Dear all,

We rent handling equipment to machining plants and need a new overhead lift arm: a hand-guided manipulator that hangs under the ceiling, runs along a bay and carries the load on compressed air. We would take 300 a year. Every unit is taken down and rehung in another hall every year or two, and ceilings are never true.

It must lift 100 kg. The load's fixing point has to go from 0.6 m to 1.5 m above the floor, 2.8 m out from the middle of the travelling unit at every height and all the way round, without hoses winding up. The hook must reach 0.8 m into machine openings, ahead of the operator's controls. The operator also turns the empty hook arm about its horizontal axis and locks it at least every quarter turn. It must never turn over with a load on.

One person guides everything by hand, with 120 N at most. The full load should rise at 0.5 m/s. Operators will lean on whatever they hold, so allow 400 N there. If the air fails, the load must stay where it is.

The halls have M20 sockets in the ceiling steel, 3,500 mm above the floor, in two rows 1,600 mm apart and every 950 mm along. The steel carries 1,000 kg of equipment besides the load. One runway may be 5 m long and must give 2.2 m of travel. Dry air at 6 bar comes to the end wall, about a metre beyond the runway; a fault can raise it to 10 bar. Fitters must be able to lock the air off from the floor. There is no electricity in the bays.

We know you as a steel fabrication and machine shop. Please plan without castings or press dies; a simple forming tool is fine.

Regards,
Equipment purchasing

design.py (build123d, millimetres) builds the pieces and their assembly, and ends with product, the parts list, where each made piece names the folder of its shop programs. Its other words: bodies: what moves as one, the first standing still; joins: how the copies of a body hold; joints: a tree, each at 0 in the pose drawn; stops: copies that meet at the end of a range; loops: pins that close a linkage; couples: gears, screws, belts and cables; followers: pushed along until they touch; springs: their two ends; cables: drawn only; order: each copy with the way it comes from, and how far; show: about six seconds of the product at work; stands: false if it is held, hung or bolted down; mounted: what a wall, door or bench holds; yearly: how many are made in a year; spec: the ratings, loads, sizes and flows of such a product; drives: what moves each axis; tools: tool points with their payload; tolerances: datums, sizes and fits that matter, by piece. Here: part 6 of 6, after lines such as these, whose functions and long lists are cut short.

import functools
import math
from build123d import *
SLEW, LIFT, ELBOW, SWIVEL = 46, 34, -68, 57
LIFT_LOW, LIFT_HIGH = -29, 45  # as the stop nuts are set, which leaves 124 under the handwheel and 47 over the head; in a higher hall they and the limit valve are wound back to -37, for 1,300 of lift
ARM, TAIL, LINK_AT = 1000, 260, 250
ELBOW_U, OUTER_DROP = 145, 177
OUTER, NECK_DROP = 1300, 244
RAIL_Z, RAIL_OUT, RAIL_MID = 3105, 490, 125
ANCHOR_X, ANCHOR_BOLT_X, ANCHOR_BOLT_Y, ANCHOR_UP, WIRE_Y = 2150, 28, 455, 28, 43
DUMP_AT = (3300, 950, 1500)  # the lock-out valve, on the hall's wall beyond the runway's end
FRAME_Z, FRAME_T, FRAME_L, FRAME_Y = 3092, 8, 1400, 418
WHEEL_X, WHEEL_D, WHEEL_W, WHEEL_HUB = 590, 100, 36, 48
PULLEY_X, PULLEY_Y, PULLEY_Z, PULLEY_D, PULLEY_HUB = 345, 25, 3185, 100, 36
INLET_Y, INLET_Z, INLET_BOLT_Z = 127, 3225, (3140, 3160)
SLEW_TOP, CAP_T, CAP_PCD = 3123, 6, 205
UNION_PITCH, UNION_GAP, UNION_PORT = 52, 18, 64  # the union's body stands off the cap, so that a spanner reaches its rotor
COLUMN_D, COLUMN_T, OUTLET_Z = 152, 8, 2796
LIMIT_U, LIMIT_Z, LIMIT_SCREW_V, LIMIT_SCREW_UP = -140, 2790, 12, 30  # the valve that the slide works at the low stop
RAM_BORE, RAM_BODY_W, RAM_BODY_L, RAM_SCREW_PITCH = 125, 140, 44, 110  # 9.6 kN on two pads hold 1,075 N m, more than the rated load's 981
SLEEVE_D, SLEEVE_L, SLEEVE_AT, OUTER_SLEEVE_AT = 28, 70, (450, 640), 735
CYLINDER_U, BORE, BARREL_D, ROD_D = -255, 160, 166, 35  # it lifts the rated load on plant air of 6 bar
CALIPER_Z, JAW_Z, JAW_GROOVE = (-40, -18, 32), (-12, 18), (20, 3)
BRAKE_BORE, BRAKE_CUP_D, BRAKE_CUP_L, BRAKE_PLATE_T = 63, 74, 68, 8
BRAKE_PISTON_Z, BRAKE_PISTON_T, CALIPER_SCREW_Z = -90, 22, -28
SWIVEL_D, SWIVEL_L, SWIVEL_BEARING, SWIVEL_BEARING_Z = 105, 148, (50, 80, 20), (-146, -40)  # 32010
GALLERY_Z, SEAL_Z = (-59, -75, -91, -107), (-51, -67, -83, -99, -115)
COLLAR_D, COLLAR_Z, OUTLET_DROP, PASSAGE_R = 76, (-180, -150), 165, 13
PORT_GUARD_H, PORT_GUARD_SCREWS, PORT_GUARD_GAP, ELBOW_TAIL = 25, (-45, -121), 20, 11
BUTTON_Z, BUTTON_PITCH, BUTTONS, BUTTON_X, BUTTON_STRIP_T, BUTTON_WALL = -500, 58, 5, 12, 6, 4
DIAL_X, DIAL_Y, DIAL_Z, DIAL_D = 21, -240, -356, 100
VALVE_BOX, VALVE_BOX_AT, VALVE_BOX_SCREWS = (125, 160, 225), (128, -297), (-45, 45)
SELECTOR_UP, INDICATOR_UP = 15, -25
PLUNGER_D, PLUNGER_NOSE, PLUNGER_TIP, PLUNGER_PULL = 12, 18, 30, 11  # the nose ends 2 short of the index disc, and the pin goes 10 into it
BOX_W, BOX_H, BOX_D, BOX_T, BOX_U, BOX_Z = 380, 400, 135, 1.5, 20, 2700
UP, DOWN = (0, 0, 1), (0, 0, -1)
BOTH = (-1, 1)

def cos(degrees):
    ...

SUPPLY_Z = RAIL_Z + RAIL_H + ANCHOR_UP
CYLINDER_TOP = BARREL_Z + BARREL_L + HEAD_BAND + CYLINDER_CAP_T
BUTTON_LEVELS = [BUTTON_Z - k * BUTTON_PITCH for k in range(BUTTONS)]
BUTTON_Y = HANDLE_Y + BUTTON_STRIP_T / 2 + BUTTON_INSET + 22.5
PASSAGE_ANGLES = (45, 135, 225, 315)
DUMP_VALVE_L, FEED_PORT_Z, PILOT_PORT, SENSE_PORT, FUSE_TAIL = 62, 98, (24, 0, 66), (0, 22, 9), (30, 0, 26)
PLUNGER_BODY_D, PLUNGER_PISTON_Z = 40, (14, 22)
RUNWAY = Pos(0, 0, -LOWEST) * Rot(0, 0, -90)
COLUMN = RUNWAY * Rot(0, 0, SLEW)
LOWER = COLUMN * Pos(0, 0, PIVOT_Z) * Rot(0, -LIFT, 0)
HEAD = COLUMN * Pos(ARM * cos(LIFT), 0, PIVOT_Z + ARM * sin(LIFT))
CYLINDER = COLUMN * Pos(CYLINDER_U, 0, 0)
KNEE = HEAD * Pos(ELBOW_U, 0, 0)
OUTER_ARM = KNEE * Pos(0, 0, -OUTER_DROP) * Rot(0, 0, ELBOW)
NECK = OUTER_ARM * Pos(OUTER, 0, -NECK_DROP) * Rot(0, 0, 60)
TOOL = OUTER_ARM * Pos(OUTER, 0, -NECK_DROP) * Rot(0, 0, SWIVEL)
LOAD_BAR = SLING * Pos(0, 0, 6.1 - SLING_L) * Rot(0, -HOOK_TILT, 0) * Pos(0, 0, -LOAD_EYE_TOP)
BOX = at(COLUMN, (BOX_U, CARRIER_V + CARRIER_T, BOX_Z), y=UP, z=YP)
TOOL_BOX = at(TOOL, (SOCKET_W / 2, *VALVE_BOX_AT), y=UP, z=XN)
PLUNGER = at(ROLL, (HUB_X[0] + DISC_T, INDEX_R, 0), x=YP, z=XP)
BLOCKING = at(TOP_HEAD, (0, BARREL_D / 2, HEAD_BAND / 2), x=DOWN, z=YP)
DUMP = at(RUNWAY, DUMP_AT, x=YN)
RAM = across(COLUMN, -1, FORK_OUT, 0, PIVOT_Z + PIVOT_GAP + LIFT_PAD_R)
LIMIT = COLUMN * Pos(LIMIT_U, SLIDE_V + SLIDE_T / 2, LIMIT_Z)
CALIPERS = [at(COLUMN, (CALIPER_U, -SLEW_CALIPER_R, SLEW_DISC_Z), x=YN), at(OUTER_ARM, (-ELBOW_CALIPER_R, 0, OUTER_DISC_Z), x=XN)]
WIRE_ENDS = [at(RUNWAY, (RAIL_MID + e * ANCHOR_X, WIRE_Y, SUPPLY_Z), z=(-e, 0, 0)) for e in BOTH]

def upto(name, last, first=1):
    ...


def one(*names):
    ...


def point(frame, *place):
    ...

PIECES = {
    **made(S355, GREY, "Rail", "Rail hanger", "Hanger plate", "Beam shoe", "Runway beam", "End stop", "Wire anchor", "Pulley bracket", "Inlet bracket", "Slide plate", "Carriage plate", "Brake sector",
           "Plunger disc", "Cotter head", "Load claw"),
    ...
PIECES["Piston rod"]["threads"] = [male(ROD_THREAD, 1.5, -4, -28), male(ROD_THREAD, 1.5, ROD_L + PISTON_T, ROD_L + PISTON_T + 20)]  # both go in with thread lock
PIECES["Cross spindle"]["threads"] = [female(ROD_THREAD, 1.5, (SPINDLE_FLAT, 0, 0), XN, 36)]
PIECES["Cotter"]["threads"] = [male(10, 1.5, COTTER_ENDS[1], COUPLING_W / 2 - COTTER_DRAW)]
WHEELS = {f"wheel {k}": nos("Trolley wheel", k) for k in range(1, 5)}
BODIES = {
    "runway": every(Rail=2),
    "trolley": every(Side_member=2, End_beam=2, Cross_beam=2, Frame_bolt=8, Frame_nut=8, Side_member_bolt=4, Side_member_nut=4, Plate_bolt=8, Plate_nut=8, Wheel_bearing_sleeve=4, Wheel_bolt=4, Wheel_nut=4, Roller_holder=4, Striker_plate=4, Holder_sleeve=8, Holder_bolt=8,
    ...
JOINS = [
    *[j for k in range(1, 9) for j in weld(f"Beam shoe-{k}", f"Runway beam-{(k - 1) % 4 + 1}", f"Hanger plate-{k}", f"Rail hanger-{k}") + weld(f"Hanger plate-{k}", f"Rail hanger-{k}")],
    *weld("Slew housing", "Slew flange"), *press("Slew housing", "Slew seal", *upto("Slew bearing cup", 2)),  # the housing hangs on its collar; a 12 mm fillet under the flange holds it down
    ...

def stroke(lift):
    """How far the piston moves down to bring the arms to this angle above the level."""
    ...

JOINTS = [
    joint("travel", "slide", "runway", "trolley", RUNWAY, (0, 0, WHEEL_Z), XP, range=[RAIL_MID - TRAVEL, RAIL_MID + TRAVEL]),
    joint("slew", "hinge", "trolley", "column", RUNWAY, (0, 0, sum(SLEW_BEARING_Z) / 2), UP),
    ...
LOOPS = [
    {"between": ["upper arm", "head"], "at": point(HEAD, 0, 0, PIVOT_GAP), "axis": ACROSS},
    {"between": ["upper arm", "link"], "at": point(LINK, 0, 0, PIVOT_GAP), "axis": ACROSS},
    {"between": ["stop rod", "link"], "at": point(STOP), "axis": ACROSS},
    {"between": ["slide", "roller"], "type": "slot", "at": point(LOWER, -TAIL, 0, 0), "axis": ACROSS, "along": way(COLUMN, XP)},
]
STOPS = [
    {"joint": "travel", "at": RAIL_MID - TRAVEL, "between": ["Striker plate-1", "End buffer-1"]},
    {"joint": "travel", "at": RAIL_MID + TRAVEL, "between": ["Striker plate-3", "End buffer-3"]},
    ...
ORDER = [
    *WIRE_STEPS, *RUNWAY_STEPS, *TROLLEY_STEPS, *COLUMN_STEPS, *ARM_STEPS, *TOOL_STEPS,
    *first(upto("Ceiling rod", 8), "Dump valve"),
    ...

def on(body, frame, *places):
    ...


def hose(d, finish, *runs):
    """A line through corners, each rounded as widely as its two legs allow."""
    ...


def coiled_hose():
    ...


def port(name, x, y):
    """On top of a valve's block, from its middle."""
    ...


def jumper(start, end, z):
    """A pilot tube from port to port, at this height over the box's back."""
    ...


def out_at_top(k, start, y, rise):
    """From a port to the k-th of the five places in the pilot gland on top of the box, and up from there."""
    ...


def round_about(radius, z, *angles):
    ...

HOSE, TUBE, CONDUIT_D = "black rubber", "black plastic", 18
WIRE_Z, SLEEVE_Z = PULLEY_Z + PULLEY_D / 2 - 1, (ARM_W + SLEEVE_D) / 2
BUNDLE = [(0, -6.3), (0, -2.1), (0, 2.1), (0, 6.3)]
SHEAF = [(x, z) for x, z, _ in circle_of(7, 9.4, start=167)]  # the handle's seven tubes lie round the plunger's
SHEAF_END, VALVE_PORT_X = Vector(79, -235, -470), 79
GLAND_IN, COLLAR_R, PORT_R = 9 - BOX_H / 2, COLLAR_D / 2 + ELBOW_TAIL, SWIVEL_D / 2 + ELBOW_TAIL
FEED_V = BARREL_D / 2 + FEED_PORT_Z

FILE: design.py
# Supply: dry plant air at 6 bar, regulated to 5.5 in the box; nothing is electric. The arm balances at 2.7 bar empty and 4.6 bar with 100 kg, and takes 880 Nl/min while that rises at 0.5 m/s.
# The main line's hoses have a bore of 10 or more.
# Main line: lockable dump valve on the wall, coiled hose, non-return valve, rotary union, column reservoir, filter regulator, stop valve, relay valve, changeover valve, blocking check valve, top of the cylinder.
# Pilot lines, 4 mm, through the swivel: supply to the tool, behind a restrictor; loaded balance to the shuttle valve; run signal; roll permit.
# Run signal: it passes the valve island's pressure guard (4.8 bar), the stop button and the brake selector in series. It holds stop valve and check valve open and the brake valve shut, and feeds both comparators.
# Stop, park, a falling supply or a pilot tube that comes off drops it: the stop valve shuts and vents the relay's feed, the check valve traps the cylinder's air,
# and the brake valve feeds the lift brake and both calipers and keeps them on. A booster ahead of that valve gives the brakes 8 bar, from the reservoir if the supply has failed.
# Load sensing: the comparators read the cylinder itself, behind the check valve. The first opens the changeover valve only while that pressure is within 0.2 bar (10 kg) of the balance that is chosen.
# Otherwise the air takes the 2 mm nozzle: with 'load' on, an empty hook creeps up at 0.14 m/s; with 'unload' on, a hanging load sinks at 0.09 m/s until it is set down.
# Roll permit: the second comparator gives it only within 0.2 bar of the empty balance, and the limit valve vents it on the low stop, where the pressure says nothing of the load. No air, no permit.
# Flow fuses at both ends of the cylinder shut above 0.7 m/s, so a burst hose or a load that slips off leaves the piston on trapped air.
# Buttons, from the top: load (the dial regulator's balance, which the red indicator shows) and unload (the precision regulator's), each only together with enable; stop; enable;
# roll (passes the permit to the plunger). Seven tubes reach the handle: their common supply, five signals and the dial's.
# Lock-out: rest the arm on its low stop, and lock the dump valve from the floor; the reservoir empties in 70 s through the non-return valve's bypass.
# The cylinder and the brakes keep their air, so that nothing moves. Before either is opened, it is bled by hand: at the check valve, and at the brake bleed in the box.
CABLES = [
    hose(4, "steel", on("runway", WIRE_ENDS[0], (0, 0, 30)), on("trolley", RUNWAY, (PULLEY_X, WIRE_Y, WIRE_Z)), on("runway", WIRE_ENDS[1], (0, 0, 30))),
    coiled_hose(),
    hose(18, HOSE, on("runway", DUMP, (0, 0, DUMP_VALVE_L)), on("runway", RUNWAY, (*DUMP_AT[:2], SUPPLY_Z), (DUMP_AT[0], INLET_Y, SUPPLY_Z), (RAIL_MID + ANCHOR_X + 20, INLET_Y, SUPPLY_Z))),
    hose(14, HOSE, on("trolley", RUNWAY, (FRAME_L / 2 - 20, INLET_Y, INLET_Z), (450, INLET_Y, INLET_Z), (0, 135, SLEW_TOP + UNION_PORT), (0, 45, SLEW_TOP + UNION_PORT))),
    hose(14, HOSE, on("column", COLUMN, (138, 0, OUTLET_Z - 45), (138, 0, 2655), (132, 150, 2655), (132, 150, 2370)), on("column", BOX, (-30, -330, 45), (-30, -111, 45))),
    hose(12, HOSE, on("column", BOX, (-15, 20, 35), (-3, 20, 35))),  # filter regulator to stop valve
    hose(12, HOSE, on("column", BOX, (47, 20, 35), (60, 20, 35))),  # stop valve to relay
    hose(14, HOSE, on("column", BOX, (131, 51, 44), (131, 89, 44))),  # relay to changeover valve
    hose(14, HOSE, on("column", BOX, (131, 141, 44), (131, 305, 44)), on("column", CYLINDER, (0, FEED_V, BOX_Z + 305), (0, FEED_V, CYLINDER_TOP + 25))),
    hose(4, TUBE, on("column", BOX, (-60, 31, 30), (-60, 100, 30), (15, 100, 30))),  # supply of the precision regulator
    hose(4, TUBE, on("column", BOX, (-85, -85, 25), (-124, -85, 25))),  # supply of the brake booster
    jumper(port("Brake booster", 0, 30), port("Brake valve", -12, 20), 63),  # and from there of the brake valve
    hose(4, TUBE, on("column", BOX, (-106, GLAND_IN, 75), (-106, -130, 75), (-112, -60, 40), (-85, -60, 40))),  # supply of the tool
    hose(4, TUBE, on("column", BOX, (15, 138, 19), (0, 138, 19))),  # empty balance to the shuttle valve
    hose(4, TUBE, on("column", BOX, (-100, GLAND_IN, 81), (-100, -150, 81), (-84, -110, 100), (-44, 140, 100), port("Shuttle valve", -19, 0))),  # loaded balance to the shuttle valve
    jumper(port("Shuttle valve", 19, -5), port("Relay valve", -32, 24), 75),  # the chosen balance to the relay's pilot
    jumper(port("Shuttle valve", 12, 5), port("Pressure comparator", -22, 14), 130),  # and to the first comparator
    jumper(port("Precision regulator", -18, 25), port("Pressure comparator", 22, 14), 120),  # the empty balance to the second
    jumper(port("Pressure comparator", -28, 0), port("Changeover valve", -12, 20), 140),  # the first comparator opens the changeover valve
    hose(4, TUBE, on("column", BOX, (-94, GLAND_IN, 75), (-94, -172, 75), (50, -165, 60), (50, -150, 21), (50, -116, 21))),  # the run signal to the brake valve's pilot
    jumper(port("Brake valve", -12, -20), port("Stop valve", 19, -20), 70),  # on to the stop valve's
    jumper(port("Stop valve", -19, -20), port("Pressure comparator", -22, -14), 112),  # on to both comparators
    hose(4, TUBE, out_at_top(4, port("Stop valve", 19, 20), 100, 55), on("column", BLOCKING, (BOX_Z + 280 - CYLINDER_TOP, 0, PILOT_PORT[2]), PILOT_PORT)),  # and to the check valve's pilot
    hose(4, TUBE, out_at_top(3, port("Pressure comparator", 22, -14), 130, 45), on("column", COLUMN, (-190, 140, BOX_Z + 245)),
         on("column", BLOCKING, (0, 55, 70), (0, 55, SENSE_PORT[2]), SENSE_PORT)),  # the cylinder's pressure to both comparators
    hose(4, TUBE, out_at_top(1, port("Pressure comparator", 28, 0), 170, 75), on("column", LIMIT, (7, 90, BOX_Z + 275 - LIMIT_Z), (7, 90, 30), (7, 15, 30))),  # the roll permit to the limit valve
    hose(4, TUBE, on("column", BOX, (-100, GLAND_IN, 75), (-100, -148, 75)), out_at_top(0, Vector(175, -135, 60), 120, 85),
         on("column", LIMIT, (-7, 90, BOX_Z + 285 - LIMIT_Z), (-7, 90, 30), (-7, 15, 30))),  # and from there to the tool
    hose(4, TUBE, on("column", BOX, (-100, GLAND_IN, 69), (-100, -158, 69), (90, -148, 55), (90, -108, 21), (68, -108, 21))),  # brake air to the elbow
    hose(4, TUBE, on("column", BOX, (68, -72, 19), (95, -72, 19))),  # to the brake bleed
    hose(4, TUBE, out_at_top(2, port("Brake bleed", 11, 0), 160, 55),
         on("column", COLUMN, (-110, 160, BOX_Z + 255), (-80.5, 130, 2690), (-80.5, -125, 2690), (-20, -140, 2690)), on("column", RAM, (-20, RAM_BODY_W / 2, 25))),  # on to the lift brake
    hose(4, TUBE, on("column", RAM, (-55, RAM_BODY_W / 2, 25)), on("column", COLUMN, (-55, -140, 2595), (-110, -145, 2690), (-60, -100, 2800), (-38, -100, 2839)),
         on("slew caliper", CALIPERS[0], (-12, -BRAKE_CUP_D / 2 - ELBOW_TAIL, CALIPER_Z[0] - BRAKE_CUP_L + 15))),  # and to the slew's caliper
    hose(CONDUIT_D, HOSE, on("column", BOX, (-100, GLAND_IN, 75)), on("column", COLUMN, (120, 270, 2200), (75, 250, 1903), (245, 190, 1903)),
         on("lower arm", LOWER, (362, 175, 65), (358, 0, SLEEVE_Z), (425, 0, SLEEVE_Z), (780, 0, SLEEVE_Z)), on("head", HEAD, (20, 0, 190), (ELBOW_U, 0, 190), (ELBOW_U, 0, 112))),
    *[hose(4, TUBE, on("head", KNEE * Rot(0, 0, ELBOW), (x, y, 112)), on("outer arm", OUTER_ARM, (x, y, -SLEEVE_Z), (OUTER_SLEEVE_AT - 50, y, -SLEEVE_Z))) for x, y in BUNDLE],
    hose(4, TUBE, on("head", KNEE * Rot(0, 0, ELBOW), (-6, 0, 112)), on("outer arm", OUTER_ARM, (-6, 0, -75), (-45, 48, -75)),
         on("elbow caliper", CALIPERS[1], (-45, -BRAKE_CUP_D / 2 - ELBOW_TAIL, CALIPER_Z[0] - BRAKE_CUP_L + 15), (-12, -BRAKE_CUP_D / 2 - ELBOW_TAIL, CALIPER_Z[0] - BRAKE_CUP_L + 15))),
    hose(CONDUIT_D, HOSE, on("outer arm", OUTER_ARM, (OUTER_SLEEVE_AT - 50, 0, -SLEEVE_Z), (OUTER - 90, 0, -SLEEVE_Z), (OUTER - 90, 0, -NECK_DROP - 35))),
    *[hose(4, TUBE, on("outer arm", OUTER_ARM, (OUTER - 90 - y, 0, -NECK_DROP - 35), (OUTER - 90 - y, 0, z - NECK_DROP)), on("outer arm", NECK, (20, 80, z), (PORT_R, 50, z), (PORT_R, 12, z)))
      for (_, y), z in zip(BUNDLE, GALLERY_Z)],
    *[hose(4, TUBE, on("tool post", TOOL * Rot(0, 0, angle), (COLLAR_R, 12, -OUTLET_DROP), (COLLAR_R, 40 + 5 * k, -OUTLET_DROP)),
           on("tool post", TOOL, *round_about(66 + 5 * k, -OUTLET_DROP - 11, *corners), (-62 + y, -25 - 5 * k, -200), (-45 + y, -15, -232), (-45 + y, 90, -232), (-10 + y, 105, -260)))
      for k, (angle, corners, (_, y)) in enumerate(zip((135, 45, 315, 225), ((), (150,), (60, 150), (330, 60, 150)), BUNDLE))],
    hose(CONDUIT_D, HOSE, on("tool post", TOOL, (-25, 128, -400), (-25, 128, -600), (55, 110, -600), (55, -100, -565), SHEAF_END + Vector(0, 45), SHEAF_END)),
    *[hose(4, TUBE, on("tool post", TOOL_BOX, (x, 9 - VALVE_BOX[2] / 2, 65 + z), (x, -93, 65 + z), (3 * x, -69, 52 + 2 * z), (3 * x, -58, 52 + 2 * z))) for x, z in SHEAF + [(0, 0)]],
    *[hose(4, TUBE, on("tool post", TOOL_BOX, (5 * s, SELECTOR_UP, VALVE_BOX[0] - 13), (5 * s, SELECTOR_UP, 90), (5 * s, 24, 64))) for s in BOTH],
    hose(4, TUBE, on("tool post", TOOL_BOX, (0, INDICATOR_UP, VALVE_BOX[0] - 13), (0, INDICATOR_UP, 64))),
    hose(4, TUBE, on("tool post", TOOL, (19, 118, -600), (19, 118, -660)), on("tool post", PLUNGER, (50, 0, 12), (PLUNGER_BODY_D / 2, 0, 12))),  # to the plunger
    *[hose(4, TUBE, on("tool post", TOOL, SHEAF_END + Vector(x, 0, z), (port, -270, SHEAF_END.Z + z), (port, -270, level), (port, BUTTON_Y + 22.5, level)))  # a signal from each button
      for (x, z), port, level in zip(SHEAF, range(VALVE_PORT_X - 12, VALVE_PORT_X + 13, 6), BUTTON_LEVELS)],
    hose(4, TUBE, on("tool post", TOOL, SHEAF_END + Vector(SHEAF[5][0], 0, SHEAF[5][1]), (VALVE_PORT_X, -305, -452), (VALVE_PORT_X, -305, BUTTON_Z + 24))),  # the buttons' supply
    *[hose(6, TUBE, on("tool post", TOOL, (VALVE_PORT_X, BUTTON_Y, high - 24), (VALVE_PORT_X, BUTTON_Y, low + 24))) for high, low in zip(BUTTON_LEVELS, BUTTON_LEVELS[1:])],
    hose(4, TUBE, on("tool post", TOOL, (VALVE_PORT_X, -325, BUTTON_Z + 24), (VALVE_PORT_X, -325, -430), (90, -262, -430), (90, -262, DIAL_Z - 40))),  # the dial's supply
    hose(4, TUBE, on("tool post", TOOL, SHEAF_END + Vector(SHEAF[6][0], 0, SHEAF[6][1]), (70, -262, -462), (70, -262, DIAL_Z - 40))),  # the dial's signal
]

LINE_BAR, SUPPLY_BAR, WALL_BAR, PAYLOAD = 6, 5.5, 10, 100  # from the hall, behind the filter regulator, and the rating of barrel and reservoir
THRUST = round(SUPPLY_BAR / 10 * math.pi * BORE ** 2 / 4, -1)

product = {
    "name": "Overhead pneumatic manipulator arm",
    "yearly": 300,
    "pieces": PIECES, "bodies": BODIES, "joins": JOINS, "joints": JOINTS, "loops": LOOPS, "stops": STOPS, "cables": CABLES, "order": ORDER,
    "couples": [{"follows": f"{name} axle", "drive": "travel", "between": [copy[0], f"Rail-{2 - k % 2}"], "friction": True, "ratio": -360 / math.pi / WHEEL_D} for k, (name, copy) in enumerate(WHEELS.items(), 1)],
    "followers": [{"joint": "limit stem", "between": ["Limit valve stem-1", "Slide plate-2"], "toward": -1}],
    "springs": [{"copy": f"Brake spring-{k}", "from": [body, point(frame, 0, 0, CALIPER_Z[0])], "to": [piston, point(frame, 0, 0, BRAKE_PISTON_Z + BRAKE_PISTON_T)]}
                for k, frame, body, piston in ((1, CALIPERS[0], "slew caliper", "slew brake piston"), (2, CALIPERS[1], "elbow caliper", "elbow brake piston"))],
    "drives": [{"joint": "lift", "by": one("Cylinder barrel", "Piston rod"), "rated": THRUST, "peak": THRUST, "speed": 130}],  # all other axes are moved by hand
    "tools": [{"on": "Load claw-1", "at": point(LOAD_BAR, 0, 0, -6), "payload_kg": PAYLOAD}],
    "stands": False, "mounted": upto("Ceiling rod", 8) + one("Dump valve"),
    "tolerances": {"together": [["Elbow housing", "Elbow brake disc"]]},
    "show": [
        {"move": {"travel": -500, "slew": -35, "lift": stroke(-21), "elbow": 30, "swivel": -25}, "seconds": 2},
        {"move": {"lift": stroke(24)}, "seconds": 1.2},
        {"move": {"travel": -100, "slew": 25, "elbow": -25, "swivel": 40, "index": PLUNGER_PULL}, "seconds": 1.6},
        {"move": {"roll": 45}, "seconds": 0.7},
        {"move": {"roll": 0, "lift": stroke(9)}, "seconds": 0.7},
        {"move": {"travel": 0, "slew": 0, "lift": 0, "elbow": 0, "swivel": 0, "index": 0}, "seconds": 1.5},
    ],
    "spec": {
        "grams": 700000,
        "work": [{"drive": "lift", "by": "fluid", "out": "lower pivot", "travel": LIFT_HIGH - LIFT_LOW, "newtons": PAYLOAD * 9.81 * ARM * cos(LIFT_HIGH), "rated": THRUST}],
        "loads": [{"on": "Load claw-1", "newtons": PAYLOAD * 9.81, "way": DOWN, "at": point(LOAD_BAR, 0, 0, -6)}, {"in": "Cylinder barrel-1", "bar": WALL_BAR}, {"in": "Column tube-1", "bar": WALL_BAR}],
        "flows": [
            {"of": "air", "bar": LINE_BAR, "in": point(RUNWAY, 0, 40, SLEW_TOP + UNION_PORT), "out": point(COLUMN, COLUMN_D / 2 + 20, 0, OUTLET_Z), "bore": 8},
            *[{"of": "air", "bar": SUPPLY_BAR, "in": point(NECK, SWIVEL_D / 2 + 4, 0, z), "out": point(TOOL * Rot(0, 0, angle), COLLAR_D / 2 + 4, 0, -OUTLET_DROP), "bore": 2}
              for angle, z in zip(PASSAGE_ANGLES, GALLERY_Z)],
        ],
    },
}
